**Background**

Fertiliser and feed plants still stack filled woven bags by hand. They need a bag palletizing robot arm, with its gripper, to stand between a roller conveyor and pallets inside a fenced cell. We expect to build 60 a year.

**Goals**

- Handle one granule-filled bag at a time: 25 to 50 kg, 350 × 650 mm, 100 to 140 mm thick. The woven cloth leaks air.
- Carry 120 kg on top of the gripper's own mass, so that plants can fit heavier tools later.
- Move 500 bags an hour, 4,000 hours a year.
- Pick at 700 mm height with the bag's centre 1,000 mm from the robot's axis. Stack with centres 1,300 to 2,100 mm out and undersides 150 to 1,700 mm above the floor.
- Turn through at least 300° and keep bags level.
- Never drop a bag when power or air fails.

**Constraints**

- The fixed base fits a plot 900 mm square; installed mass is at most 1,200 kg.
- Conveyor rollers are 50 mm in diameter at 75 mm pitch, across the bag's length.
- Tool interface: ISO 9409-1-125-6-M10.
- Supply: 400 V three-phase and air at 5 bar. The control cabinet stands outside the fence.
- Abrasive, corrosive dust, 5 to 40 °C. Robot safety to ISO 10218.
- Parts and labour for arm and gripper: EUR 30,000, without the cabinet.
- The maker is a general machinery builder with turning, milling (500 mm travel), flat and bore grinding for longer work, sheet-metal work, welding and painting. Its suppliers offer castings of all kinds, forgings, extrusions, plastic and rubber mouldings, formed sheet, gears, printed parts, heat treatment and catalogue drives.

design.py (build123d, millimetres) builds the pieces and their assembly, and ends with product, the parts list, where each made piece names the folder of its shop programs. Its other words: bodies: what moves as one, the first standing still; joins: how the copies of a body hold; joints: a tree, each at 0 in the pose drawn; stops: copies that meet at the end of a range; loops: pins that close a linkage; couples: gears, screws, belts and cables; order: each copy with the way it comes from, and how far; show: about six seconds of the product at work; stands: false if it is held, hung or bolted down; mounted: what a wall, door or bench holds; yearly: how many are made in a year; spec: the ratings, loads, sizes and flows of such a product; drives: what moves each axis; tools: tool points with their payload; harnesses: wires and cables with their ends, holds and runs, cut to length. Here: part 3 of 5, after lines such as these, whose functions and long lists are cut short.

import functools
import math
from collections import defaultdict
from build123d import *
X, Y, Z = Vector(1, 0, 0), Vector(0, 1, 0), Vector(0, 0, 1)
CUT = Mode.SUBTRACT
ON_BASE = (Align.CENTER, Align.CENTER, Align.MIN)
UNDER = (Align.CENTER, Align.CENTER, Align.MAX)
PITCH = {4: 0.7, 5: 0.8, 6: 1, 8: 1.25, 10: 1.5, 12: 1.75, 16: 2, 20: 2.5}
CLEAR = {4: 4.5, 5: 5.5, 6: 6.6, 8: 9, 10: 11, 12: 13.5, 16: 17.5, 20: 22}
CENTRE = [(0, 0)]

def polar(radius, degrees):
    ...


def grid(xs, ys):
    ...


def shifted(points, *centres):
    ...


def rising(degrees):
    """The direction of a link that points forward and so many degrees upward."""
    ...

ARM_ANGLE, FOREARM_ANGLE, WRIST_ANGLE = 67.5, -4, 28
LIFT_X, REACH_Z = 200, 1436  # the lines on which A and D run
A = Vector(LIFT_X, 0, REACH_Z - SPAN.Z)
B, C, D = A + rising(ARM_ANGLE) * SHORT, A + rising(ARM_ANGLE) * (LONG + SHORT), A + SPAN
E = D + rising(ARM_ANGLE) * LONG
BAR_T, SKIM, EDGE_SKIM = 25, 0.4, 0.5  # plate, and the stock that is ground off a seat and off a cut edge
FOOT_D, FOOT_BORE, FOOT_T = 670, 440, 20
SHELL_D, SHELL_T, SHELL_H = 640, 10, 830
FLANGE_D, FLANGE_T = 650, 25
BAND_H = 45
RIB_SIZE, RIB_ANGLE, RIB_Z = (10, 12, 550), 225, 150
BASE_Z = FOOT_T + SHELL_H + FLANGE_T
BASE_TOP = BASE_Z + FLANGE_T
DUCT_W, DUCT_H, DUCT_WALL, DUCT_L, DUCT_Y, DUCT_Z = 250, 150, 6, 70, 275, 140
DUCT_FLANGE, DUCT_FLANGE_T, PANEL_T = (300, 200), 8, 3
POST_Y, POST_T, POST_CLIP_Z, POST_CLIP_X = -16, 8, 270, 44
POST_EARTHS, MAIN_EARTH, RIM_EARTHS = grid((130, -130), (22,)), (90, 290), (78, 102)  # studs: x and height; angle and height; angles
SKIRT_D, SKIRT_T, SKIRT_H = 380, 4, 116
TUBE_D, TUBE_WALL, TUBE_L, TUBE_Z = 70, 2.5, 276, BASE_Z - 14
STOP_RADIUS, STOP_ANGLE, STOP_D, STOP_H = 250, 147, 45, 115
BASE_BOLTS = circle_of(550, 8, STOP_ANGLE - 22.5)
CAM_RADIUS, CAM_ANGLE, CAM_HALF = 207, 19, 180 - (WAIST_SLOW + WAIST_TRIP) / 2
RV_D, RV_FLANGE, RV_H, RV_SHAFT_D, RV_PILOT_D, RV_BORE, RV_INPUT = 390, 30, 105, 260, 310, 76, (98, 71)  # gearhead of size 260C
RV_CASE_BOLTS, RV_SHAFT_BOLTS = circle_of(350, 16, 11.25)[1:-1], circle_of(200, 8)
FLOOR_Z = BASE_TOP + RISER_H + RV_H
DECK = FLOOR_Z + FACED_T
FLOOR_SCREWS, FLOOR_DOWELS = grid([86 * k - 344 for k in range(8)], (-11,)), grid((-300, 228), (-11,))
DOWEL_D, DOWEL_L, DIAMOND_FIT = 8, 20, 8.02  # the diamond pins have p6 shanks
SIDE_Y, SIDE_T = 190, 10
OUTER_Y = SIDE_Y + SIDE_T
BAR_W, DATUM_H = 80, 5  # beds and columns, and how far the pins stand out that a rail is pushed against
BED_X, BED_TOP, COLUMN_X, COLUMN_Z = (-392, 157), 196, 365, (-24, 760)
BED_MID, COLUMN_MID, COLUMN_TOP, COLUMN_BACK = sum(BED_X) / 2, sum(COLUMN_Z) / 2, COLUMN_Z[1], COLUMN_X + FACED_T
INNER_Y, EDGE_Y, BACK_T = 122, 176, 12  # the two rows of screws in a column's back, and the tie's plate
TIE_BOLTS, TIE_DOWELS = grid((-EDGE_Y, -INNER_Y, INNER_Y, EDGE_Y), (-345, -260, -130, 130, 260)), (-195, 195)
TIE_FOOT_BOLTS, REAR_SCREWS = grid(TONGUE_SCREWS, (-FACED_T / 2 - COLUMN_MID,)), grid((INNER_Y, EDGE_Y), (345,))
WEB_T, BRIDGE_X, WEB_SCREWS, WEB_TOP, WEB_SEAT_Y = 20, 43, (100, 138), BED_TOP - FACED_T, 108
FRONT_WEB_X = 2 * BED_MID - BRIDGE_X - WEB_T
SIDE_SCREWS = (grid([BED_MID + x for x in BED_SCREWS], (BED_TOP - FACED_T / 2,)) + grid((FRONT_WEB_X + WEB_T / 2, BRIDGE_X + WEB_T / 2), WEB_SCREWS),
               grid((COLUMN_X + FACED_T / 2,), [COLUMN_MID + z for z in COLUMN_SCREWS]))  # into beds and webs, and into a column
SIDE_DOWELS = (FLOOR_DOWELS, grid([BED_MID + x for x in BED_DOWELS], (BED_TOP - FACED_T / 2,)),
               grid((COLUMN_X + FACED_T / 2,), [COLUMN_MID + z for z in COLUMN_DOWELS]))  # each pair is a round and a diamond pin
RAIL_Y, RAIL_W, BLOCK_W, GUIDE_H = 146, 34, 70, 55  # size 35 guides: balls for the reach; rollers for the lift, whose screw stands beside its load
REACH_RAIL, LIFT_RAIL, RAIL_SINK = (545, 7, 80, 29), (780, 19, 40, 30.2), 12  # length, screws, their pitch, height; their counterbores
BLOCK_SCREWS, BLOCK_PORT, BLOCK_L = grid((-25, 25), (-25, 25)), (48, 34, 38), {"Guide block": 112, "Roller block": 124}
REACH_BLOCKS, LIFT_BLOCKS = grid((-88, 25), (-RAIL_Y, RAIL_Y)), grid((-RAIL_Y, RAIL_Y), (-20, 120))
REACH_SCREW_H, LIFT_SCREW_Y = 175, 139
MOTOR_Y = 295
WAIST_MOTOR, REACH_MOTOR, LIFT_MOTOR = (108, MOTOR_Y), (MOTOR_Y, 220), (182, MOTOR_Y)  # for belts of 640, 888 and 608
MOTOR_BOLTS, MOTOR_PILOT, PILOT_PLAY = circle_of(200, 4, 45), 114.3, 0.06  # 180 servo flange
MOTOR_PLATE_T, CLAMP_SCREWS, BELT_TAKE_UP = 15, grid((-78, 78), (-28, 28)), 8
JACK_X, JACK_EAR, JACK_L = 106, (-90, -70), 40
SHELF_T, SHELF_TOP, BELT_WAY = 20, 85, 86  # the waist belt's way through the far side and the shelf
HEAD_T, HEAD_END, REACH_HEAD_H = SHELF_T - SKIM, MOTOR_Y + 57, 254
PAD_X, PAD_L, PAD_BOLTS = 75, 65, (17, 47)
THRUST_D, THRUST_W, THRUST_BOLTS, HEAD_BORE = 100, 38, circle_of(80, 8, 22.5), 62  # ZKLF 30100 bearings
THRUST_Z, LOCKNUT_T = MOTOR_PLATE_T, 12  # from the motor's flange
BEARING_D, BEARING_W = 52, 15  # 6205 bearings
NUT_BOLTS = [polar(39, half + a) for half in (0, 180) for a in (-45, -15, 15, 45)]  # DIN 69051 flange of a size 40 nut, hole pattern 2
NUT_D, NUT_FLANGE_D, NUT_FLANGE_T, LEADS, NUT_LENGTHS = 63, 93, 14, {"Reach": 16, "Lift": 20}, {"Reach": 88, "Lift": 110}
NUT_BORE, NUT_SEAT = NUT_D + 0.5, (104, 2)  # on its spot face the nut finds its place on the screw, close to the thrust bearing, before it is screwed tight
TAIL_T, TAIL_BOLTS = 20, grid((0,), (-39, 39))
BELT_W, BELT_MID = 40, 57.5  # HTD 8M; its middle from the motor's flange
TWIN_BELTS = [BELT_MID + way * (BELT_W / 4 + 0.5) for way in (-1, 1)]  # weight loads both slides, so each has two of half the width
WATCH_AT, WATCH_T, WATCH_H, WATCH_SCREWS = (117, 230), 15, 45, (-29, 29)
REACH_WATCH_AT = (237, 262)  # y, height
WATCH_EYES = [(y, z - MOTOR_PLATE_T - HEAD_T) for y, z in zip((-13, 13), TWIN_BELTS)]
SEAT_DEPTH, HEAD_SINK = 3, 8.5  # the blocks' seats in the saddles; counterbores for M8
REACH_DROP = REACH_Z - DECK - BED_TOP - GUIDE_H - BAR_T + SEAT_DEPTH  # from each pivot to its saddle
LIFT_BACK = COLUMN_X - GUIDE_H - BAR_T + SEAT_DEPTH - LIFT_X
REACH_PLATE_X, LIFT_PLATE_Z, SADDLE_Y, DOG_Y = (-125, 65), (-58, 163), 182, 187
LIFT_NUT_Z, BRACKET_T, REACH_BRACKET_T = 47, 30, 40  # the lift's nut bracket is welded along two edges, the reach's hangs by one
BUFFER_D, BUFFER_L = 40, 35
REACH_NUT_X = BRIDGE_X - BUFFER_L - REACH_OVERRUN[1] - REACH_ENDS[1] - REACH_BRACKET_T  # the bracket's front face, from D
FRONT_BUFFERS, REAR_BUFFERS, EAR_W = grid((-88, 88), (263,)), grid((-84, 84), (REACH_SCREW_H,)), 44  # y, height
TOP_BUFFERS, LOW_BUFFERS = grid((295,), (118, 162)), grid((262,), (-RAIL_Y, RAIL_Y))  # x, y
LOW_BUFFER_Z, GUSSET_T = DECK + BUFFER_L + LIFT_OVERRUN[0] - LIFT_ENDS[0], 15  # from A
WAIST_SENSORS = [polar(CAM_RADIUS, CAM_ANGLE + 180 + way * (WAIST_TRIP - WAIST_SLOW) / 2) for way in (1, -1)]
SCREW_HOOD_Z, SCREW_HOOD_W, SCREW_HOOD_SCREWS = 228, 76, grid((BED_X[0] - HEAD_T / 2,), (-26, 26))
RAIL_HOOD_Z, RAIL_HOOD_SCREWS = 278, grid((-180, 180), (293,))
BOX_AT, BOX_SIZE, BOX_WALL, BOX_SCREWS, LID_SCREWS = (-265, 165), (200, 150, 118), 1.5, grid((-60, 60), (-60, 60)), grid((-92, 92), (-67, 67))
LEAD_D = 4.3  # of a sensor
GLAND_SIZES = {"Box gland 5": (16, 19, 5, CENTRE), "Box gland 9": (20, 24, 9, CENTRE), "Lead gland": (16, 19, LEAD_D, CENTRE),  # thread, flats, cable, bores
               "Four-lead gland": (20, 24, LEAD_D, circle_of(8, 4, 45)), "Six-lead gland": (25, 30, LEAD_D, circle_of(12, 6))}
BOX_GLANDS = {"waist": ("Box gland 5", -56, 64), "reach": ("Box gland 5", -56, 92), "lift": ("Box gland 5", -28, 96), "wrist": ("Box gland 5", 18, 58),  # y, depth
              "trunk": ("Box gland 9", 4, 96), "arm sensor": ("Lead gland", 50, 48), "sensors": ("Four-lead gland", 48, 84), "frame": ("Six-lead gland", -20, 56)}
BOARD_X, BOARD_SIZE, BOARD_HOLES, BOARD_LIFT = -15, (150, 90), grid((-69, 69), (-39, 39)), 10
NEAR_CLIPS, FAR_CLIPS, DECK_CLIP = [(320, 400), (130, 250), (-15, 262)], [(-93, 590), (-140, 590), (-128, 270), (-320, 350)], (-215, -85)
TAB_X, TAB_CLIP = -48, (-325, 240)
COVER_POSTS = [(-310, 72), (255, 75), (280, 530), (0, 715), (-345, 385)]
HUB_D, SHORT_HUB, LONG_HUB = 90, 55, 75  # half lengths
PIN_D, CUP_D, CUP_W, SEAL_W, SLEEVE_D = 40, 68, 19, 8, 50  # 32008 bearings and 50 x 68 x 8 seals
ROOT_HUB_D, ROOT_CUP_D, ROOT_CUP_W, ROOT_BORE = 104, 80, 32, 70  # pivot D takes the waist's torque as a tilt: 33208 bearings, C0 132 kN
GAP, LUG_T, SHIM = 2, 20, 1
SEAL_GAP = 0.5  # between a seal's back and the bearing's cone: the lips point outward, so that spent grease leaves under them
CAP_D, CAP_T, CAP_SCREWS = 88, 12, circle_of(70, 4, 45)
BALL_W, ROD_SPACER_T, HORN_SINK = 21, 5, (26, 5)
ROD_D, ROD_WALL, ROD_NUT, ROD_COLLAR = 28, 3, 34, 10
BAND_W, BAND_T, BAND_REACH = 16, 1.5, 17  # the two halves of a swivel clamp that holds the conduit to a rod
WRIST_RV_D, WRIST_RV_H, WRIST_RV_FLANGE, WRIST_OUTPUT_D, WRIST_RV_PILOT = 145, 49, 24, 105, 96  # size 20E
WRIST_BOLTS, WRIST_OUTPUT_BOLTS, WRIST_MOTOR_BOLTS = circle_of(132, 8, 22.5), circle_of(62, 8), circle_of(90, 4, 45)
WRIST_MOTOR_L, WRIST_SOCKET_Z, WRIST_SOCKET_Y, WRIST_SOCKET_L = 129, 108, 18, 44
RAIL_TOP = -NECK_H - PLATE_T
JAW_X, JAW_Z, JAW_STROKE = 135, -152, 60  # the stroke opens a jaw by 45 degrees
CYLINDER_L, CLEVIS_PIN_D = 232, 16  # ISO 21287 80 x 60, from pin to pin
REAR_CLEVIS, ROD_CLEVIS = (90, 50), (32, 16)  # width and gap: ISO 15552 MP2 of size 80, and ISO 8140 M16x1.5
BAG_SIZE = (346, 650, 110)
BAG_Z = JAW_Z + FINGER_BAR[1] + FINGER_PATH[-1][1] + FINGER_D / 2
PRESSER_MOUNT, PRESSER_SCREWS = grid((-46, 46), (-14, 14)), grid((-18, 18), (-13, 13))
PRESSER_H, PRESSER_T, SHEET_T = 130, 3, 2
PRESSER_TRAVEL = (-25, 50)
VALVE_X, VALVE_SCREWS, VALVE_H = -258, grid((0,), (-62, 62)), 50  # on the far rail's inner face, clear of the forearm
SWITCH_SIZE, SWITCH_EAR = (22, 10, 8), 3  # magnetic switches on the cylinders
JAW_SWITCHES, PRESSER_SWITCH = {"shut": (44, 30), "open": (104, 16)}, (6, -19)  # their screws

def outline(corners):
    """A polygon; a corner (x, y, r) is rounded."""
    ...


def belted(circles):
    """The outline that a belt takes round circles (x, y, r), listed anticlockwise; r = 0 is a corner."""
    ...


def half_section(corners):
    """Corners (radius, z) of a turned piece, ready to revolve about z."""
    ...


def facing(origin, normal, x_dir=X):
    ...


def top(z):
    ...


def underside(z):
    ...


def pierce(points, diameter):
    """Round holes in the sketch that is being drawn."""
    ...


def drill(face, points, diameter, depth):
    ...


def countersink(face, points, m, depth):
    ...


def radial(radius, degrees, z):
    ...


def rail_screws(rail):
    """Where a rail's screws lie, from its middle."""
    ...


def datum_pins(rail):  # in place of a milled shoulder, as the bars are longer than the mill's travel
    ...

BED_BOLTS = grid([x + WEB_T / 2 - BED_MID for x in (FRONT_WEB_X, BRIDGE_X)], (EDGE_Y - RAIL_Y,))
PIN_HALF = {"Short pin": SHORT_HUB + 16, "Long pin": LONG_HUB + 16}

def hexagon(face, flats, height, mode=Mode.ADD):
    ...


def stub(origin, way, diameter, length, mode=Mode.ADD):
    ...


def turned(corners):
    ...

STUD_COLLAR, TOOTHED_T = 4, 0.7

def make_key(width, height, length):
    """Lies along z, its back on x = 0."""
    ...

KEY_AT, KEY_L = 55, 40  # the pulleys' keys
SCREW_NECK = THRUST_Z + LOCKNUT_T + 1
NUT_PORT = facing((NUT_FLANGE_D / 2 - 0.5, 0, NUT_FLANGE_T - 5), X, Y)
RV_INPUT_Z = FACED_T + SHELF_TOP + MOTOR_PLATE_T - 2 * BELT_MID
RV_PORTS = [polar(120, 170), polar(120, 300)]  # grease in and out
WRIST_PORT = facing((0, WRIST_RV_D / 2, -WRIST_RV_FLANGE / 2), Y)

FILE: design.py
def make_wrist_reducer_case():
    bore = WRIST_OUTPUT_D / 2 + 0.05
    with BuildPart() as p:
        revolve(half_section([(bore, -43), (59, -43), (59, -WRIST_RV_FLANGE), (WRIST_RV_D / 2, -WRIST_RV_FLANGE), (WRIST_RV_D / 2, 0), (WRIST_RV_PILOT / 2, 0),
                              (WRIST_RV_PILOT / 2, 7), (16, 7), (16, -11.9), (bore, -11.9), (bore, -19.9), (55.1, -19.9), (55.1, -34.1), (bore, -34.1)]))
        drill(top(0), WRIST_BOLTS, CLEAR[6], WRIST_RV_FLANGE)
        drill(WRIST_PORT, CENTRE, 6, 7)
    return p.part


def make_wrist_reducer_output():
    r = WRIST_OUTPUT_D / 2
    with BuildPart() as p:
        revolve(half_section([(0, -WRIST_RV_H), (r, -WRIST_RV_H), (r, -34), (55, -34), (55, -20), (r, -20), (r, -12), (0, -12)]))
        drill(underside(-WRIST_RV_H), WRIST_OUTPUT_BOLTS, 8, 16)
    return p.part


def make_wrist_reducer_input():
    """On the motor's shaft, from the motor's flange."""
    with BuildPart() as p:
        revolve(half_section([(9.5, 8), (15, 8), (15, 39.5), (0, 39.5), (0, 35), (9.5, 35)]))
        Box(12.3, 6, 35, align=(Align.MIN, Align.CENTER, Align.MIN), mode=CUT)
        countersink(top(39.5), CENTRE, 6, 5)
    return p.part


def make_wrist_motor():
    with BuildPart() as p:
        with BuildSketch():
            RectangleRounded(80, 80, 9)
            pierce(WRIST_MOTOR_BOLTS, 6)
        extrude(amount=-8)
        with BuildSketch() as stator:
            Rectangle(78, 78)
            chamfer(stator.vertices(), 22)
        extrude(amount=-WRIST_MOTOR_L)
        Cylinder(35, 3, align=ON_BASE)
        with Locations((24, 0, -WRIST_SOCKET_Z)):
            Box(32, 54, 25)
        for y in (-WRIST_SOCKET_Y, WRIST_SOCKET_Y):
            stub((0, y, -WRIST_SOCKET_Z), X, 17, WRIST_SOCKET_L)
        revolve(half_section([(0, 3), (10.05, 3), (10.05, -11.5), (21, -11.5), (21, -70.5), (0, -70.5)]), mode=CUT)
    return p.part


def make_wrist_rotor():
    with BuildPart() as p:
        revolve(half_section([(0, -70), (20, -70), (20, -12), (10, -12), (10, 4), (9.5, 4), (9.5, 35), (0, 35)]))
        add(Pos(6, 0, 22) * make_key(6, 6, 22), mode=CUT)
        drill(top(35), CENTRE, 6, 16)
    return p.part


def make_rod_end():
    """The eye at the origin, the shank along +x."""
    with BuildPart() as p:
        Cylinder(20, 15)
        chamfer(p.edges().filter_by(GeomType.CIRCLE), 1.5)
        stub((16, 0, 0), X, 16, 50)
        add(make_rod_end_ball(0.03), mode=CUT)
        Hole(9)
    return p.part


def make_rod_end_ball(play=0):
    return turned([(8, -BALL_W / 2), (10 + play, -BALL_W / 2), (14 + play, -3), (14 + play, 3), (10 + play, BALL_W / 2), (8, BALL_W / 2)])


def make_buffer():
    return turned([(0, -16), (4, -16), (4, 0), (BUFFER_D / 2, 0), (BUFFER_D / 2, BUFFER_L - 2), (BUFFER_D / 2 - 2, BUFFER_L), (0, BUFFER_L)])


SENSOR_L, LONG_SENSOR_L = 30, 70


def make_sensor(length=SENSOR_L):
    return turned([(0, -1), (6, -1), (6, length - 5), (4, length), (0, length)])


BOX_END = facing((BOX_SIZE[0] / 2, 0, 0), X, Y)


def make_junction_box():
    with BuildPart() as p:
        Box(*BOX_SIZE, align=ON_BASE)
        fillet(p.edges().filter_by(Axis.Z), 4)
        offset(amount=-BOX_WALL, openings=p.faces().sort_by(Axis.Z)[-1])
        with Locations(*[(x, y, BOX_SIZE[2]) for x, y in LID_SCREWS]):
            Box(13.5, 13.5, 12, align=UNDER)
        drill(top(BOX_SIZE[2]), LID_SCREWS, 4, 9)
        drill(top(BOX_WALL), BOX_SCREWS, CLEAR[6], BOX_WALL)
        drill(top(BOX_WALL), shifted(BOARD_HOLES, (BOARD_X, 0)), CLEAR[4], BOX_WALL)
        for piece, *point in BOX_GLANDS.values():
            drill(BOX_END, [point], GLAND_SIZES[piece][0] + 0.4, BOX_WALL)
    return p.part


def make_box_lid():  # its gasket is left out
    with BuildPart() as p:
        with BuildSketch():
            RectangleRounded(*BOX_SIZE[:2], 4)
            pierce(LID_SCREWS, CLEAR[4])
        extrude(amount=SHEET_T)
    return p.part


def make_bulkhead_fitting(thread, flats, barrel, bore=0, neck=12, bores=CENTRE):
    """A coupler or gland whose collar lies on z = 0 and whose thread passes the wall."""
    with BuildPart() as p:
        hexagon(Plane.XY, flats, 6)
        Cylinder(barrel / 2, 22, align=ON_BASE)
        Cylinder(thread / 2, neck, align=UNDER)
        if bore:
            drill(top(22), bores, bore, 22 + neck)
        else:
            drill(top(22), [(0, 0)], barrel - 5, 12)
    return p.part


def make_box_gland(piece):
    """Its seal has one bore for each cable."""
    thread, flats, bore, bores = GLAND_SIZES[piece]
    return make_bulkhead_fitting(thread, flats, flats - 2, bore, 8, bores)


def make_clamp_band(bore):
    """Half of a swivel clamp: a band round the z axis, with the swivel's face at +x and its lock opposite."""
    with BuildPart() as p:
        Cylinder(bore / 2 + BAND_T, BAND_W)
        stub((0, 0, 0), X, BAND_W - 2, BAND_REACH)
        with Locations((-bore / 2 - 3, 0)):
            Box(8, 10, BAND_W - 4)
        Hole(bore / 2)
    return p.part


def clip_eye(bundle):
    return Vector(bundle / 2 + 12, 0, bundle / 2 + 2)


def make_cable_clip(bundle):
    """A lined P-clip: its screw at the origin, the bundle along y."""
    eye = clip_eye(bundle)
    with BuildPart() as p:
        with BuildSketch(Plane.XZ):
            add(outline([(-8, 0), (eye.X + 2, 0), (eye.X + 2, 2), (-8, 2)]))
            with Locations((eye.X, eye.Z)):
                Circle(bundle / 2 + 1.8)
                Circle(bundle / 2, mode=CUT)
        extrude(amount=7.5, both=True)
        Hole(3.2)
    return p.part


def make_board_pillar():
    with BuildPart() as p:
        hexagon(Plane.XY, 7, BOARD_LIFT)
        Cylinder(2, 8, align=UNDER)
        drill(top(BOARD_LIFT), [(0, 0)], 4, 8)
    return p.part


JAW_BARREL, JAW_BARREL_W, PORT_THREAD = (36, 150), 96, (9.73, 0.907)  # from the rear pin; G1/8
JAW_PORTS, BANJO = [(46, -57), (140, -57)], 11  # under the barrel: a banjo throttle with two outlets, and the check valve
PRESSER_PORTS = [(20, 38, -20), (20, 38, -110)]
VALVE_PORTS = [(36, y, z) for y in (-36, 0, 36) for z in (18, 38)]
VALVE_INLETS = [(16, -64, 17), (16, -64, 39)]  # signals, air
VALVE_INPUTS = dict(zip(("right open", "right shut", "presser up", "left open", "left shut"),
                        [(x, 60, z) for x, z in ((-16, 13), (-16, 27), (-16, 41), (16, 27), (16, 41))]))  # M8 sockets for the cylinders' switches

JAW_SWITCH_SEATS = {(end, side): facing((*point, side * JAW_BARREL_W / 2), Z * side) for end, point in JAW_SWITCHES.items() for side in (-1, 1)}
PRESSER_SWITCH_SEAT = facing((PRESSER_SWITCH[0], 24, PRESSER_SWITCH[1]), Y, -X)


def clevis(eye, root, size, depth):
    """A fork about x = eye; size: its width and its gap."""
    extrude(belted([(eye, 0, 16), *[(root, 16 * way * math.copysign(1, eye - root), 0) for way in (1, -1)]]), size[0] / 2, both=True)
    with Locations((eye, 0, 0)):
        Box(2 * depth, 40, size[1], mode=CUT)
        Cylinder(CLEVIS_PIN_D / 2, size[0], mode=CUT)


def banjo(x, y):
    stub((x, y - 9, 0), Y, 16, -JAW_BARREL_W / 2 - y + 9)
    stub((x, y, -BANJO), Z, 12, 2 * BANJO)


def make_jaw_cylinder():
    start, end = JAW_BARREL
    with BuildPart() as p:
        clevis(0, start, REAR_CLEVIS, 22)
        with BuildSketch(Plane.YZ.offset(22)):
            RectangleRounded(JAW_BARREL_W, JAW_BARREL_W, 11)
        extrude(amount=end - 22)
        banjo(*JAW_PORTS[0])
        stub((JAW_PORTS[1][0], -JAW_BARREL_W / 2, 0), Y, PORT_THREAD[0], 8, CUT)
        stub((start + 12, 0, 0), X, 80, 24 + JAW_STROKE, CUT)
        stub((end - 20, 0, 0), X, 20.06, 20, CUT)
        for seat in JAW_SWITCH_SEATS.values():
            drill(seat, CENTRE, 4, 7)
    return p.part


def make_jaw_piston():
    with BuildPart() as p:
        clevis(CYLINDER_L, CYLINDER_L - 64, ROD_CLEVIS, 32)
        stub((JAW_BARREL[0] + 12, 0, 0), X, 79.9, 24)
        stub((JAW_BARREL[0] + 12, 0, 0), X, 20, CYLINDER_L - JAW_BARREL[0] - 70)
        hexagon(Plane.YZ.offset(CYLINDER_L - 72), 24, 8)
    return p.part


def make_cylinder_switch():
    """Its screw at the origin; the lead leaves along +x."""
    with BuildPart() as p:
        Box(SWITCH_SIZE[1], SWITCH_SIZE[1], SWITCH_EAR, align=ON_BASE)
        Hole(CLEAR[4] / 2)
        with Locations((SWITCH_SIZE[1] / 2, 0)):
            Box(*SWITCH_SIZE, align=(Align.MIN, Align.CENTER, Align.MIN))
    return p.part


def make_check_valve():
    """In the port that shuts the jaw: it traps the air there until the other line pilots it open or its button is pressed, so a lost supply doesn't drop the bag."""
    with BuildPart() as p:
        banjo(*JAW_PORTS[1])
        stub((*JAW_PORTS[1], 0), -Y, 7, 12)
        stub((JAW_PORTS[1][0], -JAW_BARREL_W / 2, 0), Y, PORT_THREAD[0], 6)
    return p.part


def make_presser_cylinder():
    with BuildPart() as p:
        Box(112, 48, PRESSER_H, align=UNDER)
        chamfer(p.edges().filter_by(Axis.Z), 7)
        for port in PRESSER_PORTS:
            stub(port, -Y, 12, 15)
        drill(top(0), PRESSER_MOUNT, 6, 12)
        drill(PRESSER_SWITCH_SEAT, CENTRE, 4, 7)
        drill(underside(-PRESSER_H), grid((-33, 33), (0,)), 16.06, PRESSER_H - 6)
        drill(underside(-PRESSER_H), [(0, 0)], 14.06, 40)
        stub((0, 0, -12), -Z, 32, PRESSER_TRAVEL[1] - PRESSER_TRAVEL[0] + 14, CUT)
    return p.part


PRESSER_Z = BAG_Z + BAG_SIZE[2] + PRESSER_T


def make_presser_piston():
    foot = PRESSER_Z - RAIL_TOP
    with BuildPart() as p:
        with Locations((0, 0, foot)):
            Box(110, 44, 12, align=ON_BASE)
        for x in (-33, 33):
            stub((x, 0, foot), Z, 16, -foot - 60)
        stub((0, 0, foot), Z, 14, -foot - 70)
        stub((0, 0, -12 - PRESSER_TRAVEL[1]), -Z, 31.9, 14)
        drill(underside(foot), PRESSER_SCREWS, 6, 12)
    return p.part


def make_valve_block():
    with BuildPart() as p:
        Box(56, 108, VALVE_H, align=ON_BASE)
        chamfer(p.edges().group_by(Axis.Z)[-1], 3)
        Box(60, 140, 6, align=ON_BASE)
        for port in VALVE_PORTS:
            stub(port, -X, 12, 10)
        for inlet in VALVE_INLETS:
            stub(inlet, Y, 15, 12)
        for socket in VALVE_INPUTS.values():
            stub(socket, -Y, 10, 8)
        drill(top(6), VALVE_SCREWS, CLEAR[6], 6)
    return p.part


def make_bag():
    with BuildPart() as p:
        Box(*BAG_SIZE, align=ON_BASE)
        fillet(p.edges(), 48)
        stub((0, -BAG_SIZE[1], BAG_SIZE[2] + 294), Y, 600, 2 * BAG_SIZE[1], CUT)  # it sags along its middle
    return p.part


# ======== Parts list

WHITE, SLATE, BLACK, ZINC, BRIGHT = "#e2e0d8 paint", "#535a70 paint", "blackened steel", "zinc steel", "aluminium"
S235, S355, C45, ALLOY, AL, INOX = "mild steel S235", "structural steel S355", "steel C45", "alloy steel 42CrMo4", "aluminium 6061-T6", "stainless steel 304"
MADE = {
    (S235, SLATE): ["Floor ring", "Pedestal shell", "Pedestal door", "Pedestal rib", "Top band", "Top ring", "Socket duct", "Duct flange", "Connector plate",
                    "Cable post", "Base plate", "Base drum", "Waist cam", "Cable tube"],
    (S355, SLATE): ["Stop post"],
    (S235, WHITE): ["Frame floor", "Near side", "Far side", "Rail bed", "Column", "Front web", "Column tie", "Head pad", "Motor shelf", "Shelf gusset",
                    "Conduit tab", "Cover post", "Front apron", "Rear panel", "Screw hood", "Rail hood", "Crank ring"],
    (S355, WHITE): ["Reach saddle", "Reach lug", "Reach nut bracket", "Rod horn", "Lift saddle", "Lift lug", "Lift nut bracket", "Front arm side",
                    "Front arm face", "Front arm back", "Rear arm near side", "Rear arm far side", "Rear arm face", "Rear arm back", "Short hub", "Long hub",
                    "Short link", "Forearm side", "Forearm top", "Forearm bottom", "Bulkhead", "Forearm boss", "Crank plate", "Crank bar", "Crank hub",
                    "Rod tube", "Rod plug", "Rod plug LH", "Buffer lug", "Waist lug", "Lug gusset", "Screw bridge", "Root hub", "Crease rib", "Arm stop pin",
                    "Sensor tab", "Clip boss"],
    (C45, BLACK): ["Reducer seat", "Pulley washer", "Long cap"],
    (S235, BLACK): ["Tail block"],
    (C45, ZINC): ["Pivot cap", "Crank journal", "Crank lid", "Crank spacer", "Rod spacer", "Tool flange", "Jaw spacer", "Clevis pin", "Anchor pin", "Wrist strut"],
    (S355, ZINC): ["Reach head", "Lift head", "Motor plate", "Jaw shaft", "Jaw lever", "Swing arm", "End washer"],
    (ALLOY, "steel"): ["Short pin", "Long pin"],
    (ALLOY, ZINC): ["Wrist rod pin"],
    (S235, "black paint"): ["Hose bracket", "Vent grille"],
    ("aluminium A356", WHITE): ["Wrist bracket"],
    (AL, BRIGHT): ["Tube collar", "Sensor post", "Motor adapter", "Gripper neck", "Gripper plate", "Cross rail", "End tie", "Cylinder anchor", "Jaw hanger",
                   "Finger bar"],
    (INOX, "stainless steel"): ["Cap shim", "Head shim", "Finger", "Jaw plate", "Presser plate"],
    ("ABS", "#f2f2f0 plastic"): ["Near cover", "Far cover"],
    ("FR4", "green plastic"): ["Junction board"],
}
PIECES = {name: {"folder": name.lower().replace(" ", "_"), "material": material, "finish": finish} for (material, finish), names in MADE.items() for name in names}


def threads(m, points, start, end, male=False, pitch=None):
    return [{"male": male, "d": m, "pitch": pitch or PITCH[m], "from": [x, y, start], "to": [x, y, end]} for x, y in points]


def port(face, d=6, pitch=1, depth=7, male=False):
    """A thread that goes into a face at its origin."""
    return {"male": male, "d": d, "pitch": pitch, "from": list(face.origin), "to": list(face.origin - face.z_dir * depth)}


def buy(name, what, grams, finish="steel", material="steel", **more):
    PIECES[name] = {"bought": what, "grams": grams, "finish": finish, "material": material, **more}


MOTOR_BUNDLE, ARM_BUNDLE, CONDUIT_D, LOOP_D, ENCODER_BUNDLES, SENSOR_BUNDLES = 24, 18, 28, 13, {-1: 17, 1: 15}, (5, 8, 9)
LIFT_CABLE, HEAD_BUNDLE, AIR_BUNDLE = 12, 9, 15
RV = "sealed hollow cycloidal reducer, gearhead size 260C with offset input shaft, 106:1, 2548 N m, tilting moment 12.7 kN m, filled with grease"
buy("Waist reducer case", RV, 34000, "#535a70 paint", threads=threads(12, RV_CASE_BOLTS, 0, -26) + threads(6, RV_PORTS[:1], 8, 1))
buy("Waist reducer shaft", RV, 36000, threads=threads(16, RV_SHAFT_BOLTS, -RV_H, 28 - RV_H))
buy("Waist reducer input", RV, 1000, threads=threads(10, CENTRE, 79, 55))
RV = "sealed cycloidal reducer, gearhead size 20E, 57:1, 167 N m, with main bearings, filled with grease"
buy("Wrist reducer case", RV, 2300, "grey paint", threads=[port(WRIST_PORT)])
buy("Wrist reducer output", RV, 2300, threads=threads(8, WRIST_OUTPUT_BOLTS, -WRIST_RV_H, 16 - WRIST_RV_H))
buy("Wrist reducer input", RV, 110)
for axis, rating, grams in (("Waist", "4.5 kW 28.6 N m", 29000), ("Reach", "3 kW 19.1 N m", 22500), ("Lift", "4.5 kW 28.6 N m", 29000)):
    motor = f"AC servo motor 180 flange 400 V {rating} 1500 rpm, with 24 V spring brake of 43 N m and 17-bit absolute encoder"
    buy(f"{axis} motor", motor, grams - 6000, "black paint")
    buy(f"{axis} rotor", motor, 6000, threads=threads(10, CENTRE, 79, 55))
motor = "AC servo motor 80 flange 400 V 750 W 2.39 N m 3000 rpm, with 24 V spring brake and 17-bit absolute encoder"
buy("Wrist motor", motor, 2500, "black paint")
buy("Wrist rotor", motor, 600, threads=threads(6, CENTRE, 35, 19))
for name, what, outer, inner in (("Pivot bearing", "tapered roller bearing 32008 X, 40 x 68 x 19", 90, 180),
                                 ("Root bearing", "tapered roller bearing 33208, 40 x 80 x 32", 240, 490),
                                 ("Thrust bearing", "double-row 60 degree screw support bearing ZKLF 30100-2RS, 30 x 100 x 38, Ca 65 kN", 1150, 480),
                                 ("Crank bearing", "ball bearing 6008-2RS, 40 x 68 x 15", 115, 75), ("Ball bearing", "sealed ball bearing 6205-2RS, 25 x 52 x 15", 80, 48)):
    buy(f"{name} outer", what, outer)
    buy(f"{name} inner", what, inner)
buy("Grease nipple", "grease nipple DIN 71412 A M6", 3, ZINC, threads=threads(6, CENTRE, 0, -5, True))
buy("Angle nipple", "grease nipple DIN 71412 C M6, 90 degrees", 8, ZINC, threads=threads(6, CENTRE, 0, -5, True))
buy("Grease screw", "socket cap screw M12x30, drilled through, with flush grease nipple DIN 3405", 40, BLACK, threads=threads(12, CENTRE, 0, -30, True))
buy("Felt ring", "oiled felt sealing ring 50 x 66 x 2", 1, "grey felt", "felt")
buy("Lip seal", "radial shaft seal 50 x 68 x 8 NBR", 22, "black rubber", "rubber NBR")
buy("Root seal", "radial shaft seal 50 x 80 x 8 NBR", 36, "black rubber", "rubber NBR")
buy("Link bush", "graphite-plugged bronze bush 50 x 60 x 20", 135, "bronze", "bronze")
buy("Pin shim", "shim ring DIN 988 28 x 40 x 1", 5)  # drawn at its middle size, stacked to suit
BLOCK_PORTS = {way: facing((way * BLOCK_PORT[0], *BLOCK_PORT[1:]), Y) for way in (-1, 1)}
for rail, block, what, rail_grams, grams in (("Reach rail", "Guide block", "linear guide HGH35CA, profile rail with ball blocks, C 49.5 kN", 3340, 1450),
                                             ("Lift rail", "Roller block", "linear guide RGH35CA, profile rail with roller blocks, C 57.9 kN", 4730, 1570)):
    buy(rail, what, rail_grams)
    buy(block, what, grams, threads=threads(8, BLOCK_SCREWS, GUIDE_H, GUIDE_H - 12) + [port(face) for face in BLOCK_PORTS.values()])
for axis, rating, grams, nut_grams in (("Reach", 56, 4500, 1500), ("Lift", 76, 7100, 1800)):
    what = f"two-start ball screw 40 x {LEADS[axis]} with flanged nut and wipers, Ca {rating} kN, ends machined"
    buy(f"{axis} screw", what, grams, threads=threads(10, CENTRE, 79, 55) + threads(30, CENTRE, SCREW_NECK, THRUST_Z - 3, True, 1.5))
    buy(f"{axis} ball nut", what, nut_grams, threads=[port(NUT_PORT)])
buy("Locknut", "slotted precision locknut M30x1.5, with axial locking screws", 80, BLACK, threads=threads(30, CENTRE, 0, LOCKNUT_T, pitch=1.5))
buy("Circlip", "circlip DIN 471 25 x 1.2", 2, BLACK, "spring steel", flexible=True)
buy("Motor pulley", "timing pulley HTD 24-8M-40, flanged, bore 35 with keyway", 800, BLACK)
buy("Screw pulley", "timing pulley HTD 48-8M-40, bore 25 with keyway, nine 12 mm holes on an 80 mm circle", 3100, BLACK)
buy("Waist pulley", "timing pulley HTD 24-8M-40, bore 35 with keyway", 750, BLACK)
for axis, length, width in (("Waist", 640, BELT_W), ("Reach", 888, BELT_W // 2), ("Lift", 608, BELT_W // 2)):
    buy(f"{axis} belt", f"high-torque timing belt HTD {length}-8M-{width} CXP", round(0.0056 * length * width), "black rubber", "rubber CR")
for name, size, grams in (("Motor key", "10 x 8 x 40", 24), ("Screw key", "8 x 7 x 40", 17), ("Wrist key", "6 x 6 x 22", 6), ("Jaw key", "8 x 7 x 22", 9)):
    buy(name, f"parallel key DIN 6885 A {size}", grams)
ROD_HANDS = ("", " LH")  # each levelling rod has a right-hand and a left-hand end
for hand, what in zip(ROD_HANDS, ("rod end POS16, male M16", "rod end POS16L, male M16 left-hand")):
    buy(f"Rod end{hand}", what, 180, ZINC, threads=[{"male": True, "d": 16, "pitch": 2, "from": [66, 0, 0], "to": [26, 0, 0]}])
    buy(f"Rod end ball{hand}", what, 45)
buy("Rod nut LH", "thin hexagon nut DIN 439 B, M16 left-hand", 20, ZINC, threads=threads(16, CENTRE, 0, 8))
buy("Diamond dowel", f"hardened and ground dowel pin {DOWEL_D} p6 x {DOWEL_L} with a diamond end", 7)
for length in (35, 60):
    buy(f"Shoulder screw {length}", f"shoulder screw ISO 7379 16 x {length} M12", 52 + round(1.6 * length), BLACK, threads=threads(12, CENTRE, -length, -length - 18, True))
buy("Buffer", "urethane buffer 40 x 35, 90 Shore A, between two steel plates, with M8 stud", 80, "#d9a93c rubber", "TPU", threads=threads(8, CENTRE, 0, -16, True))
buy("Arm stop sleeve", "urethane buffer ring 86 x 36 x 22, 95 Shore A", 125, "#d9a93c rubber", "TPU")
buy("Stop sleeve", "urethane buffer sleeve 60 x 45 x 105", 155, "#d9a93c rubber", "TPU")
for name, kind, length in (("Overtravel sensor", "inductive sensor M12x1, range 4 mm, 24 V PNP normally closed", SENSOR_L),
                           ("Waist sensor", "long inductive sensor M12x1, range 4 mm, 24 V PNP normally closed", LONG_SENSOR_L),
                           ("Arm sensor", "inductive sensor M12x1, range 4 mm, 24 V PNP normally closed, for drag chains", SENSOR_L),
                           ("Belt sensor", "photoelectric sensor M12x1 24 V PNP with background suppression, on while it sees the belt", SENSOR_L)):
    buy(name, f"{kind}, with lead", 10 + length // 2, "nickel", "brass", threads=threads(12, CENTRE, -1, length - 5, True, 1))
buy("Junction box", "galvanised steel EMC terminal box 200 x 150 x 120, IP66", 1350, ZINC, threads=threads(4, LID_SCREWS, BOX_SIZE[2], BOX_SIZE[2] - 9))
buy("Box lid", "lid with gasket for a terminal box 200 x 150", 470, ZINC)
buy("Panel socket", "M23 power bulkhead coupler 6-pole, 630 V 28 A", 110, "nickel", "brass", threads=threads(25, CENTRE, 0, -12, True, 1.5))
buy("Signal socket", "M23 signal bulkhead coupler 16-pole, screened, 8 A", 100, "nickel", "brass", threads=threads(25, CENTRE, 0, -12, True, 1.5))
buy("Valve socket", "M12 bulkhead coupler 12-pole", 30, "nickel", "brass", threads=threads(16, CENTRE, 0, -12, True, 1.5))
buy("Air inlet", "push-in bulkhead union for 8 tube", 30, "nickel", "brass", threads=threads(16, CENTRE, 0, -12, True, 1.5))
for name, m, bundle in (("Motor gland", 40, MOTOR_BUNDLE), ("Arm gland", 40, ARM_BUNDLE), *[(f"Encoder gland {b}", 32, b) for b in ENCODER_BUNDLES.values()]):
    buy(name, f"split cable gland M{m}x1.5 for a bundle of {bundle}", m + 10, "black plastic", "PA6", threads=threads(m, CENTRE, 0, -17, True, 1.5))
for name, (m, _, bore, bores) in GLAND_SIZES.items():
    insert = f"seal insert {len(bores)} x {bore}" if bore == LEAD_D else f"EMC screen contact, for one cable of {bore}"
    buy(name, f"cable gland M{m}x1.5 IP68 with {insert}", 2 * m, "nickel", "brass", threads=threads(m, CENTRE, 0, -8, True, 1.5))
for m, grams in ((16, 5), (20, 8), (25, 12), (32, 18), (40, 28)):
    buy(f"Panel nut M{m}", f"gland locknut M{m}x1.5", grams, "nickel", "brass", threads=threads(m, CENTRE, 0, 5, pitch=1.5))
for bundle in sorted({MOTOR_BUNDLE, ARM_BUNDLE, CONDUIT_D, LOOP_D, LIFT_CABLE, HEAD_BUNDLE, AIR_BUNDLE, *SENSOR_BUNDLES}):
    buy(f"Cable clip {bundle}", f"lined P-clip DIN 3016 {bundle} x 15", 6 + bundle // 2, "black rubber")
for name in ("Rod band", "Conduit band"):
    buy(name, f"swivel clamp with two band clips {ROD_D} and {CONDUIT_D}", 22, ZINC)
buy("Earth stud", "earthing stud M6, double-ended, with toothed collar", 9, "brass", "brass",
    threads=threads(6, CENTRE, 0, -10, True) + threads(6, CENTRE, STUD_COLLAR, 12, True))
buy("Toothed washer", "serrated contact washer DIN 6798 A 6.4, which bites through paint", 0.3, ZINC)
buy("Cover washer", "rubber washer 6.4 x 14 x 1.6", 1, "light grey rubber", "rubber EPDM")
buy("Board pillar", "hexagon pillar M4 x 10, male and female", 3, "brass", "brass", threads=threads(4, CENTRE, 0, -8, True) + threads(4, CENTRE, BOARD_LIFT, 2))
AIR, JAW_PORT = "compact air cylinder ISO 21287 80 x 60, 6 bar, magnetic piston, with rear and rod clevis", facing((JAW_PORTS[1][0], -JAW_BARREL_W / 2, 0), -Y)
buy("Jaw cylinder", AIR, 2100, BRIGHT, "aluminium", threads=[port(JAW_PORT, *PORT_THREAD, 8)] + [port(seat, 4, PITCH[4]) for seat in JAW_SWITCH_SEATS.values()])
buy("Jaw piston", AIR, 850)
buy("Check valve", "pilot-operated check valve G1/8 with throttle and bleed button, push-in 6", 45, "nickel", "brass", threads=[port(JAW_PORT, *PORT_THREAD, 6, True)])
buy("Cylinder switch", "magnetic cylinder sensor 24 V PNP, with lead and M8 plug", 8, "black plastic", "PA6")
AIR = "guided air cylinder 32 x 75, 6 bar, magnetic piston"
buy("Presser cylinder", AIR, 1500, "dark grey paint", "aluminium", threads=threads(6, PRESSER_MOUNT, 0, -12) + [port(PRESSER_SWITCH_SEAT, 4, PITCH[4])])
buy("Presser piston", AIR, 1100, "chrome", threads=threads(6, PRESSER_SCREWS, PRESSER_Z - RAIL_TOP, PRESSER_Z - RAIL_TOP + 12))
buy("Valve block", "valve terminal 24 V 1 W: soft-start dump valve that vents without current, two bistable 5/2 valves for the jaws, a spring-return 5/2 that "
    "lifts the presser, pressure switch, silencers and five M8 inputs", 900, "dark grey paint", "aluminium")
buy("Bag", "woven bag filled with granules, 25 kg", 25000, "#6f8f2a plastic", "PP", prop=True)
for name, what in (("Stop nut", "ISO7040 M12"), ("Earth nut", "ISO4032 M6"), ("Washer M12", "ISO7089 M12"), ("Rod nut", "ISO4035 M16"),
                   ("Jack screw", f"ISO4017 M8x{JACK_L}"), ("Jack nut", "ISO4032 M8"), ("Sensor nut", "ISO4035 M12x1"), ("Dowel", "ISO2338 10x50"),
                   ("Frame dowel", f"ISO2338 {DOWEL_D}x{DOWEL_L}"), ("E-clip", "DIN6799 12")):
    PIECES[name] = {"bought": what}


# ======== Where each copy stands, what carries it, and the order in which it is fitted
# Screws in tapped holes go in with threadlocker, and the reducers' faces with liquid gasket; neither is listed as a join

PLACES, BODIES, JOINS, HOLDS, STUDS, SWITCHES = defaultdict(list), defaultdict(list), [], {}, {}, {}
FLIP = Rot(180, 0, 0)
SCREW_NAMES = {"ISO4762": "Cap screw", "ISO7380": "Button screw", "ISO10642": "Countersunk screw"}


def at(origin, normal=Z, x_dir=X):
    return facing(origin, normal, x_dir).location


def way_of(place, local=Z):
    return (place * Pos(local)).position - place.position


def spots(place, points, z=0):
    return [place * Pos(x, y, z) for x, y in points]


def sidelong(y, origin=Vector(0, 0, DECK)):
    """For a plate drawn as seen from the near side; its thickness runs toward the viewer from y."""
    return at(origin + Y * y, -Y)


def crosswise(x, origin=Vector(0, 0, DECK)):
    """For a plate drawn as seen from behind; its thickness runs backward from x."""
    return at(origin + X * x, X, Y)


class Bench:
    """The steps of one assembly."""

    def __init__(self, name, body):
        self.name, self.body, self.steps = name, body, []

    def copy(self, piece, place, body=None):
        PLACES[piece].append(place)
        BODIES[body or self.body].append(name := f"{piece}-{len(PLACES[piece])}")
        return name

    def step(self, names, way, travel, **more):
        move = {"path": [list(v) for v in way]} if isinstance(way, list) else {"from": list(way), "travel": travel}
        self.steps.append({"put": names, **(more or move)})

    def put(self, piece, place, travel=60, way=None, body=None, to=(), by="weld", **more):
        """One copy, which comes along its own z unless a way is given, and is joined to others."""
        name = self.copy(piece, place, body)
        self.step([name], way_of(place) if way is None else way, travel, **more)
        JOINS.extend([name, other, by] for other in ([to] if isinstance(to, str) else to))
        return name

    def unit(self, place, travel, *parts, way=None):
        """The parts (piece, body) of a bought unit, in one step."""
        names = [self.copy(piece, place, body) for piece, body in parts]
        self.step(names, way_of(place) if way is None else way, travel)
        return names

    def many(self, piece, places, travel, body=None, then=None):
        """then(place): the further moves of the way out, where it isn't straight."""
        return [self.put(piece, place, travel, [way_of(place) * travel, *then(place)] if then else None, body) for place in places]

    def screws(self, m, length, places, standard="ISO4762", body=None, then=None):
        piece = f"{SCREW_NAMES[standard]} M{m}x{length}"
        PIECES[piece] = {"bought": f"{standard} M{m}x{length}", "finish": BLACK if standard == "ISO4762" else ZINC}
        return self.many(piece, places, length + (15 if then else 2), body, then)

    def take(self, group, way, travel=0):
        self.steps.append({"group": group.name, "steps": group.steps})
        self.step([f"@{group.name}"], way, travel)


PANEL = at((0, DUCT_Y + DUCT_L + DUCT_FLANGE_T, DUCT_Z), Y)


def fit_earth(bench, name, place):  # a stud for one wire, which leaves along x; the paint is masked under it
    STUDS[name] = bench.put("Earth stud", place, 20), place
    bench.put("Earth nut", place * Pos(0, 0, STUD_COLLAR + 1), 20)


def fit_pedestal(robot):
    foot = robot.put("Floor ring", Pos())
    robot.put("Cable post", sidelong(POST_Y, Z * FOOT_T), way=Z, to=foot)
    shell = robot.put("Pedestal shell", Pos(0, 0, FOOT_T), 320, to=foot)
    duct = robot.put("Socket duct", at((0, DUCT_Y, DUCT_Z), Y), 80, to=shell)
    robot.put("Duct flange", PANEL * Pos(0, 0, -DUCT_FLANGE_T), to=duct)
    robot.put("Pedestal rib", Rot(0, 0, RIB_ANGLE) * Pos(SHELL_D / 2, 0, RIB_Z), way=Vector(polar(1, RIB_ANGLE)), to=shell)
    robot.put("Top band", Pos(0, 0, FOOT_T + SHELL_H - BAND_H) * Rot(0, 0, 90), to=shell)
    robot.put("Top ring", Pos(0, 0, FOOT_T + SHELL_H), to=shell)
    for name, bundle, side in (("motor post", MOTOR_BUNDLE, 1), ("arm post", ARM_BUNDLE, -1)):
        fit_clip(robot, name, bundle, at((side * POST_CLIP_X, POST_Y, POST_CLIP_Z), Y, X * -side))
    fit_earth(robot, "cabinet", radial(SHELL_D / 2, *MAIN_EARTH).location)
    for name, (x, z) in zip(("pedestal", "post"), POST_EARTHS):
        fit_earth(robot, name, at((x, POST_Y, FOOT_T + z), Y, Z))
    fit_earth(robot, "ring", radial(FLANGE_D / 2, RIM_EARTHS[0], BASE_Z - FLANGE_T / 2).location * Rot(0, 0, -90))

    base = Bench("base", "base")
    plate = base.put("Base plate", Pos(0, 0, BASE_Z))
    base.put("Cable tube", Pos(0, 0, TUBE_Z), to=plate)
    post = base.put("Stop post", Pos(*polar(STOP_RADIUS, STOP_ANGLE), BASE_Z), to=plate)
    drum = base.put("Base drum", Pos(0, 0, BASE_TOP) * Rot(0, 0, 90), 260, to=plate)
    base.put("Waist cam", Pos(0, 0, BASE_TOP + SKIRT_H - POST_T) * Rot(0, 0, CAM_ANGLE), to=drum)
    base.put("Stop sleeve", Pos(*polar(STOP_RADIUS, STOP_ANGLE), BASE_TOP + 10), 120, to=post, by="glue")
    base.put("Reducer seat", Pos(0, 0, BASE_TOP), 260)
    gearhead = [base.copy("Waist reducer shaft", Pos(0, 0, FLOOR_Z)), base.copy("Waist reducer case", Pos(0, 0, FLOOR_Z), "frame"),
                base.copy("Waist reducer input", Pos(*RV_INPUT, FLOOR_Z + RV_INPUT_Z), "waist input")]
    base.step(gearhead, Z, 220)
    base.screws(16, 90, spots(Pos(0, 0, BASE_Z) * FLIP, RV_SHAFT_BOLTS))
    base.put("Tube collar", Pos(0, 0, TUBE_Z) * FLIP, to="Cable tube-1", by="glue")
    robot.take(base, Z, 60)
    robot.screws(20, 50, spots(Pos(0, 0, BASE_TOP), BASE_BOLTS))
    fit_earth(robot, "base", radial(FLANGE_D / 2, RIM_EARTHS[1], BASE_Z + FLANGE_T / 2).location * Rot(0, 0, 90))


def fit_clip(bench, name, bundle, place, body=None):
    clip = bench.put(f"Cable clip {bundle}", place, 30, body=body)
    HOLDS[name] = {"by": clip, "at": list((place * Pos(clip_eye(bundle))).position), "along": list(way_of(place, Y))}
    bench.screws(6, 10, [place * Pos(0, 0, 2)], "ISO7380", body)


BEDS = {side: at((BED_MID, side * RAIL_Y, DECK + BED_TOP), Z, X * side) for side in (-1, 1)}
COLUMNS = {side: at((COLUMN_X, side * RAIL_Y, DECK + COLUMN_MID), -X, Z * side) for side in (-1, 1)}
TIE = crosswise(COLUMN_BACK) * Pos(0, COLUMN_MID)


def outside(side, point, x_dir=X):
    """A place on the outer face of the near (-1) or far (1) side plate."""
    return at((point[0], side * OUTER_Y, DECK + point[1]), Y * side, x_dir)


def fit_dowel(bench, place, seat, piece="Frame dowel"):
    bench.put(piece, place * Pos(0, 0, -DOWEL_L / 2), 25, to=seat, by="press")


def fit_dowels(bench, places, seats):
    """A round pin, and a diamond pin if there is a second."""
    fit_dowel(bench, places[0], seats[0])
    for place in places[1:]:
        fit_dowel(bench, at(place.position, way_of(place), place.position - places[0].position), seats[-1], "Diamond dowel")


def fit_side_dowels(bench, side, points, seat):
    fit_dowels(bench, [outside(side, point) * Pos(0, 0, -SIDE_T) for point in points], [seat])


def fit_sensor(bench, piece, place, nut_at):
    bench.put(piece, place, nut_at + 10)
    bench.put("Sensor nut", place * Pos(0, 0, nut_at), 30)


def fit_rail(bench, piece, rail, place, seat):
    """The far rail is pushed against its datum pins. The near one has none: it is clocked parallel to the far one in the play of its screws."""
    if place.position.Y > 0:
        for pin_place in spots(place, datum_pins(rail), DATUM_H - DOWEL_L / 2):
            fit_dowel(bench, pin_place, seat)
    bench.put(piece, place)
    bench.screws(8, 35, spots(place, grid(rail_screws(rail), (0,)), rail[3] - RAIL_SINK))


def reach_bed():
    """The beds lie on the webs' milled seats, flush with their ground ends, and the frame is then closed round them."""
    bed = Bench("reach bed", "frame")
    bed.put("Screw bridge", crosswise(BRIDGE_X))
    bed.many("Buffer", [place * FLIP for place in spots(crosswise(BRIDGE_X), REAR_BUFFERS)], 20)
    seats = dict(zip(BEDS, bed.many("Rail bed", BEDS.values(), 60)))
    bed.put("Front web", crosswise(FRONT_WEB_X), way=-Z)
    for side in (1, -1):
        bed.screws(8, 40, spots(BEDS[side], BED_BOLTS), "ISO7380")
        fit_rail(bed, "Reach rail", REACH_RAIL, BEDS[side], seats[side])
        fit_side_dowels(bed, side, SIDE_DOWELS[1], seats[side])
    return bed


def lift_frame():
    """Built lying on a surface plate. The ground tie holds both columns in one plane, and ten screws and two dowels in each take the racking moment."""
    frame = Bench("lift frame", "frame")
    tie = frame.put("Column tie", TIE)
    for side in (1, -1):
        fit_dowels(frame, [place * FLIP for place in spots(TIE, grid((side * INNER_Y,), TIE_DOWELS))], [tie])
        column = frame.put("Column", COLUMNS[side])
        frame.screws(10, 30, spots(TIE, [bolt for bolt in TIE_BOLTS if bolt[0] * side > 0], BACK_T - SKIM))
        fit_rail(frame, "Lift rail", LIFT_RAIL, COLUMNS[side], column)
        fit_side_dowels(frame, side, SIDE_DOWELS[2], column)
    return frame


def side_wall(side):
    wall = Bench("far wall" if side > 0 else "near wall", "frame")
    if side > 0:
        plate = wall.put("Far side", sidelong(OUTER_Y))
        wall.put("Head pad", sidelong(SIDE_Y) * Pos(PAD_X, COLUMN_TOP - SHIM), to=plate)
        shelf = wall.put("Motor shelf", Pos(WAIST_MOTOR[0], 0, DECK + SHELF_TOP - SHELF_T), way=Y, to=plate)
        wall.put("Shelf gusset", crosswise(WAIST_MOTOR[0] + 97) * Pos(OUTER_Y, SHELF_TOP - SHELF_T), 200, Y, to=[plate, shelf])
    else:
        plate = wall.put("Near side", sidelong(-SIDE_Y))
        wall.put("Conduit tab", crosswise(TAB_X) * Pos(-OUTER_Y, TAB_CLIP[1]), way=-Y, to=plate)
    for point in COVER_POSTS:
        wall.put("Cover post", outside(side, point), 200, to=plate)
    return wall


WAIST_INPUT = Pos(*RV_INPUT, FLOOR_Z + RV_INPUT_Z)


def fit_frame(robot):
    deck, under = Bench("floor", "frame"), Rot(0, 0, STOP_ANGLE - 180) * Pos(STOP_RADIUS, 0, FLOOR_Z)
    floor = deck.put("Frame floor", Pos(0, 0, FLOOR_Z))
    lug = deck.put("Waist lug", under * at(Y * BAR_T / 2, -Y), way=-Z, to=floor)
    for turn in (0, 180):
        deck.put("Lug gusset", under * Rot(0, 0, turn) * at((-GUSSET_T / 2, BAR_T / 2, 0), X, Y), 90, -Z, to=[floor, lug])
    for side in (-1, 1):
        fit_side_dowels(deck, side, FLOOR_DOWELS, floor)
    robot.take(deck, Z, 200)
    robot.screws(12, 45, spots(Pos(0, 0, DECK), RV_CASE_BOLTS))
    robot.put("Tube collar", Pos(0, 0, TUBE_Z + TUBE_L), body="base", to="Cable tube-1", by="glue")
    robot.put("Grease nipple", Pos(*RV_PORTS[0], FLOOR_Z + 8), 30)
    fit_key(robot, WAIST_INPUT, "Motor key", "waist input")
    robot.put("Tail block", Pos(LIFT_X, LIFT_SCREW_Y, DECK))
    robot.screws(8, 35, spots(Pos(LIFT_X, LIFT_SCREW_Y, DECK), TAIL_BOLTS, TAIL_T))
    robot.many("Buffer", spots(Pos(0, 0, DECK), LOW_BUFFERS), 20)
    tip = BASE_TOP + SKIRT_H + 3
    for point in WAIST_SENSORS:
        fit_sensor(robot, "Waist sensor", Pos(*point, tip), DECK - tip)
    fit_clip(robot, "deck clip", SENSOR_BUNDLES[0], Pos(*DECK_CLIP, DECK) * Rot(0, 0, 30))
    robot.take(lift_frame(), X, 120)
    robot.screws(10, 30, spots(TIE, TIE_FOOT_BOLTS, BACK_T - SKIM))
    for side in (1, -1):
        robot.take(side_wall(side), Y * side, 120)
        robot.screws(10, 30, [outside(side, point) for point in FLOOR_SCREWS + SIDE_SCREWS[1]])
        if side > 0:
            robot.take(reach_bed(), -Y, 400)
        robot.screws(10, 30, [outside(side, point) for point in SIDE_SCREWS[0]], "ISO10642")


MOTORS = {"Waist": at((*WAIST_MOTOR, DECK + SHELF_TOP + MOTOR_PLATE_T), -Z, -X), "Reach": at((BED_X[0] + MOTOR_PLATE_T, MOTOR_Y, DECK + REACH_MOTOR[1]), -X, Z),
          "Lift": at((*LIFT_MOTOR, DECK + COLUMN_TOP - MOTOR_PLATE_T), Z, -X)}
DRIVEN = {"Waist": at((*RV_INPUT, MOTORS["Waist"].position.Z), -Z), "Reach": at((MOTORS["Reach"].position.X, 0, DECK + REACH_SCREW_H), -X, -Y),
          "Lift": at((LIFT_X, LIFT_SCREW_Y, MOTORS["Lift"].position.Z))}
CENTRES = {axis: MOTORS[axis].position - DRIVEN[axis].position for axis in MOTORS}
NUTS = {"Reach": at((D.X + REACH_NUT_X + NUT_SEAT[1], 0, DECK + REACH_SCREW_H), -X, -Y),
        "Lift": at((LIFT_X, LIFT_SCREW_Y, A.Z + LIFT_NUT_Z + BRACKET_T - NUT_SEAT[1]), Z, -Y)}
HEAD_PLATES = {"Reach": at((BED_X[0], 0, DECK), -X, -Y), "Lift": Pos(0, 0, DECK + COLUMN_TOP)}


def fit_key(bench, place, piece, body):
    bench.put(piece, place * Pos(8.5 if piece == "Screw key" else 12.5, 0, KEY_AT), 12, way_of(place, X), body)


def fit_pulley(bench, place, piece, body, then=None):
    bench.many(piece, [place], 80, body, then)
    bench.many("Pulley washer", [place * Pos(0, 0, 80)], 10, body, then)
    bench.screws(10, 30, [place * Pos(0, 0, 88)], "ISO10642", body, then)

def fit_motor(robot, axis):
    place, rotor, out = MOTORS[axis], f"{axis.lower()} rotor", way_of(MOTORS[axis])
    motor, plate = Bench(f"{axis.lower()} motor", "frame"), at(place.position, out, Y.cross(out))
    motor.put("Motor plate", plate)
    ears = plate * at((0, JACK_EAR[1], MOTOR_PLATE_T / 2), Y)
    for k, ear in enumerate(spots(ears, grid((-JACK_X, JACK_X), (0,))), 1):
        jack = Bench(f"{axis.lower()} jack {k}", "frame")
        jack.put("Jack screw", ear * Pos(0, 0, OUTER_Y + JACK_L - ear.position.Y))
        jack.put("Jack nut", ear, 40, -Y)
        motor.take(jack, Y, 200)
    motor.unit(place, 90, (f"{axis} motor", "frame"), (f"{axis} rotor", rotor), way=-out)
    motor.many("Washer M12", spots(place * FLIP, MOTOR_BOLTS, 20), 10)
    motor.screws(12, 35, spots(place * FLIP, MOTOR_BOLTS, 22.5))
    fit_key(motor, place, "Motor key", rotor)
    fit_pulley(motor, place, "Motor pulley", rotor)
    robot.take(motor, [out * -76, Y * 250])
    seat = MOTOR_PLATE_T + (SHELF_T if axis == "Waist" else HEAD_T)
    robot.many("Washer M12", spots(plate, CLAMP_SCREWS, seat), 10)
    robot.screws(12, 35, spots(plate, CLAMP_SCREWS, seat + 2.5))
    # With the plate slid in, a belt is looped over the motor's pulley and pushed onto the other; the jack screws then tension it.
    # The waist's goes in through the far side and lies loose round the reducer's bare shaft, and that pulley is then pushed down into it.
    for z in [BELT_MID] if axis == "Waist" else TWIN_BELTS:
        robot.put(f"{axis} belt", at(DRIVEN[axis].position, out, CENTRES[axis]) * Pos(0, 0, z), in_place="threaded")
    if axis == "Waist":
        fit_pulley(robot, WAIST_INPUT, "Waist pulley", "waist input", lambda _: [Y * -205, X * 98, Z * 1600])


WATCHES = {"Lift": crosswise(WATCH_AT[0]) * Pos(WATCH_AT[1], COLUMN_TOP + HEAD_T),
           "Reach": at((BED_X[0] - HEAD_T, REACH_WATCH_AT[0], DECK + REACH_WATCH_AT[1] + WATCH_T), -Z, -Y)}


def fit_belt_watch(robot, axis):
    watch, place = Bench(f"{axis.lower()} belt watch", "frame"), WATCHES[axis]
    watch.put("Sensor post", place)
    for eye in spots(place, WATCH_EYES, WATCH_T):
        fit_sensor(watch, "Belt sensor", eye * FLIP, WATCH_T)
    robot.take(watch, way_of(place, Y), 80)
    robot.screws(6, 55, spots(place * at((0, WATCH_H, WATCH_T / 2), Y), grid(WATCH_SCREWS, (0,))))


def guide_block(name, piece, body, place, outward):
    """Its grease nipple looks inboard from the end cap that lies outward."""
    block = Bench(name, body)
    block.put(piece, place)
    block.put("Grease nipple", place * BLOCK_PORTS[1 if way_of(place, X).dot(outward) > 0 else -1].location, 20)
    return block


def fit_slides(robot):
    for k, (x, y) in enumerate(REACH_BLOCKS[::-1], 1):
        robot.take(guide_block(f"reach block {k}", "Guide block", "reach carriage", at((D.X + x, y, DECK + BED_TOP), Z, X * -y), X * x), -X, 450)

    lift, back = Bench("lift carriage", "lift carriage"), crosswise(LIFT_BACK, A)
    saddle = lift.put("Lift saddle", back)
    lugs = [lift.put("Lift lug", sidelong(y, A), way=-X, to=saddle) for y in (-SHORT_HUB - GAP, SHORT_HUB + GAP + LUG_T)]
    lift.put("Lift nut bracket", NUTS["Lift"] * Pos(0, 0, NUT_SEAT[1] - BRACKET_T), 140, -X, to=[saddle, lugs[1]])
    for _, y in LOW_BUFFERS:
        lift.put("Buffer lug", sidelong(y + GUSSET_T / 2, A), way=-X, to=saddle)
    for k, (y, z) in enumerate(LIFT_BLOCKS, 1):
        lift.take(guide_block(f"lift block {k}", "Roller block", "lift carriage", at((COLUMN_X, y, A.Z + z), -X, Z * -y), Z * z), X, 60)
    lift.screws(8, 25, [place * FLIP for place in spots(back, shifted(BLOCK_SCREWS, *LIFT_BLOCKS), HEAD_SINK)])
    robot.take(lift, Z, 780)

    reach, deck = Bench("reach carriage", "reach carriage"), Pos(D - Z * (REACH_DROP + BAR_T))
    saddle = reach.put("Reach saddle", deck)
    inner = SHORT_HUB + 2 * GAP + LUG_T
    lugs = [reach.put("Reach lug", sidelong(y, D), way=Z, to=saddle) for y in (-inner, inner + LUG_T)]
    reach.put("Rod horn", sidelong(-inner - LUG_T, D), way=-Y, to=[saddle, lugs[0]])
    reach.put("Reach nut bracket", NUTS["Reach"] * Pos(0, 0, NUT_SEAT[1] - REACH_BRACKET_T), way=-Z, to=saddle)
    reach.many("Buffer", [place * FLIP for place in spots(crosswise(D.X + REACH_PLATE_X[0]), FRONT_BUFFERS)], 20)
    robot.take(reach, Z, 760)
    robot.screws(8, 25, spots(deck, shifted(BLOCK_SCREWS, *REACH_BLOCKS), BAR_T - HEAD_SINK), body="reach carriage")
    for side in (-1, 1):
        robot.put("Rail hood", at((BED_MID, side * SIDE_Y, DECK), Z, X * side), way=[Z * 10, X * -600])
        robot.screws(6, 10, [outside(side, point) * Pos(0, 0, -SIDE_T - SHEET_T) * FLIP for point in shifted(RAIL_HOOD_SCREWS, (BED_MID, 0))], "ISO7380")


def fit_ball_screw(robot, axis, length, head_bolts, dowels, seats):
    place, head, body, carriage = DRIVEN[axis], HEAD_PLATES[axis], f"{axis.lower()} screw", f"{axis.lower()} carriage"
    bench, out = Bench(body, body), way_of(place)
    screw = bench.copy(f"{axis} screw", place)
    bench.step([screw, bench.copy(f"{axis} ball nut", NUTS[axis], carriage)], out, 60)
    bench.put("Angle nipple", NUTS[axis] * NUT_PORT.location, 20, body=carriage)
    if axis == "Lift":
        _, inner = bench.unit(place * Pos(0, 0, -length - BEARING_W), 30, ("Ball bearing outer", "frame"), ("Ball bearing inner", body), way=-out)
        JOINS.append([inner, screw, "press"])
        bench.put("Circlip", place * Pos(0, 0, -length - BEARING_W - 1.2), 10, -out, to=screw, by="snap")
        robot.put("Head shim", head * Pos(PAD_X, SIDE_Y - BAR_T / 2, -SHIM), 120)
    robot.take(bench, out, length + 120)
    robot.screws(8, 30, spots(NUTS[axis], NUT_BOLTS, NUT_FLANGE_T), body=carriage)
    fit_dowels(robot, spots(head, dowels), seats)
    plate, bearing = Bench(f"{axis.lower()} head", "frame"), place * Pos(0, 0, THRUST_Z) * FLIP
    plate.put(f"{axis} head", head)
    plate.unit(bearing, 40, ("Thrust bearing outer", "frame"), ("Thrust bearing inner", body))
    plate.screws(8, 50, spots(bearing, THRUST_BOLTS, THRUST_W))
    if axis == "Lift":
        plate.many("Buffer", [seat * FLIP for seat in spots(head, TOP_BUFFERS)], 20)
    robot.take(plate, out, 180)
    robot.screws(12, 40, spots(head, head_bolts, HEAD_T))
    robot.put("Locknut", place * Pos(0, 0, THRUST_Z), 90, body=body)
    if axis == "Reach":
        robot.put("Screw hood", Pos(0, 0, DECK + SCREW_HOOD_Z), 500, -X)
        robot.screws(6, 10, spots(Pos(0, 0, DECK + SCREW_HOOD_Z), SCREW_HOOD_SCREWS, SHEET_T), "ISO7380")
    fit_key(robot, place, "Screw key", body)
    fit_pulley(robot, place, "Screw pulley", body)


def fit_bearings(bench, seat, pivot, half, pin_body):
    """A tapered roller bearing and a lip seal in each end of a hub. The cups' backs face each other, so the load centres lie wide apart."""
    bearing, seal, width = ("Root bearing", "Root seal", ROOT_CUP_W) if pivot == D else ("Pivot bearing", "Lip seal", CUP_W)
    for side in (-1, 1):
        end = at(pivot + Y * side * half, Y * side)
        cup, _ = bench.unit(end * Pos(0, 0, -SEAL_W - width), 50, (f"{bearing} outer", None), (f"{bearing} inner", pin_body))
        JOINS.append([cup, seat, "press"])
        bench.put(seal, end * Pos(0, 0, SEAL_GAP) * FLIP, 20, Y * side, to=seat, by="press")


def fit_pin(robot, pivot, piece, half, body, caps=("Pivot cap", "Pivot cap"), x_dir=X, greased=-1):
    """The pin of a pivot and its two caps, shimmed on the fork at y = +-half; grease goes in through the middle screw of one side."""
    robot.put(piece, at(pivot, Y * greased), 320, -Y, body)
    for side, kind in zip((-1, 1), caps):
        place = at(pivot + Y * side * (half + SHIM), Y * side, x_dir)
        robot.put("Pin shim", at(pivot + Y * side * PIN_HALF[piece], Y * side), body=body)
        robot.put("Cap shim", place * Pos(0, 0, -SHIM), body=body)
        robot.put(kind, place, 60, body=body)
        robot.screws(6, 20, spots(place, CAP_SCREWS, CAP_T - 6.5), body=body)
        if side == greased:
            robot.put("Grease screw", place, 32, body=body)
        elif kind != "Crank journal":
            robot.screws(12, 30, [place], body=body)


FRONT_ARM, REAR_ARM = at(D, Y, rising(ARM_ANGLE)), at(A, Y, rising(ARM_ANGLE))
FOREARM, SHORT_LINK = at(E, Y, rising(FOREARM_ANGLE)), at(B, Y, rising(FOREARM_ANGLE))
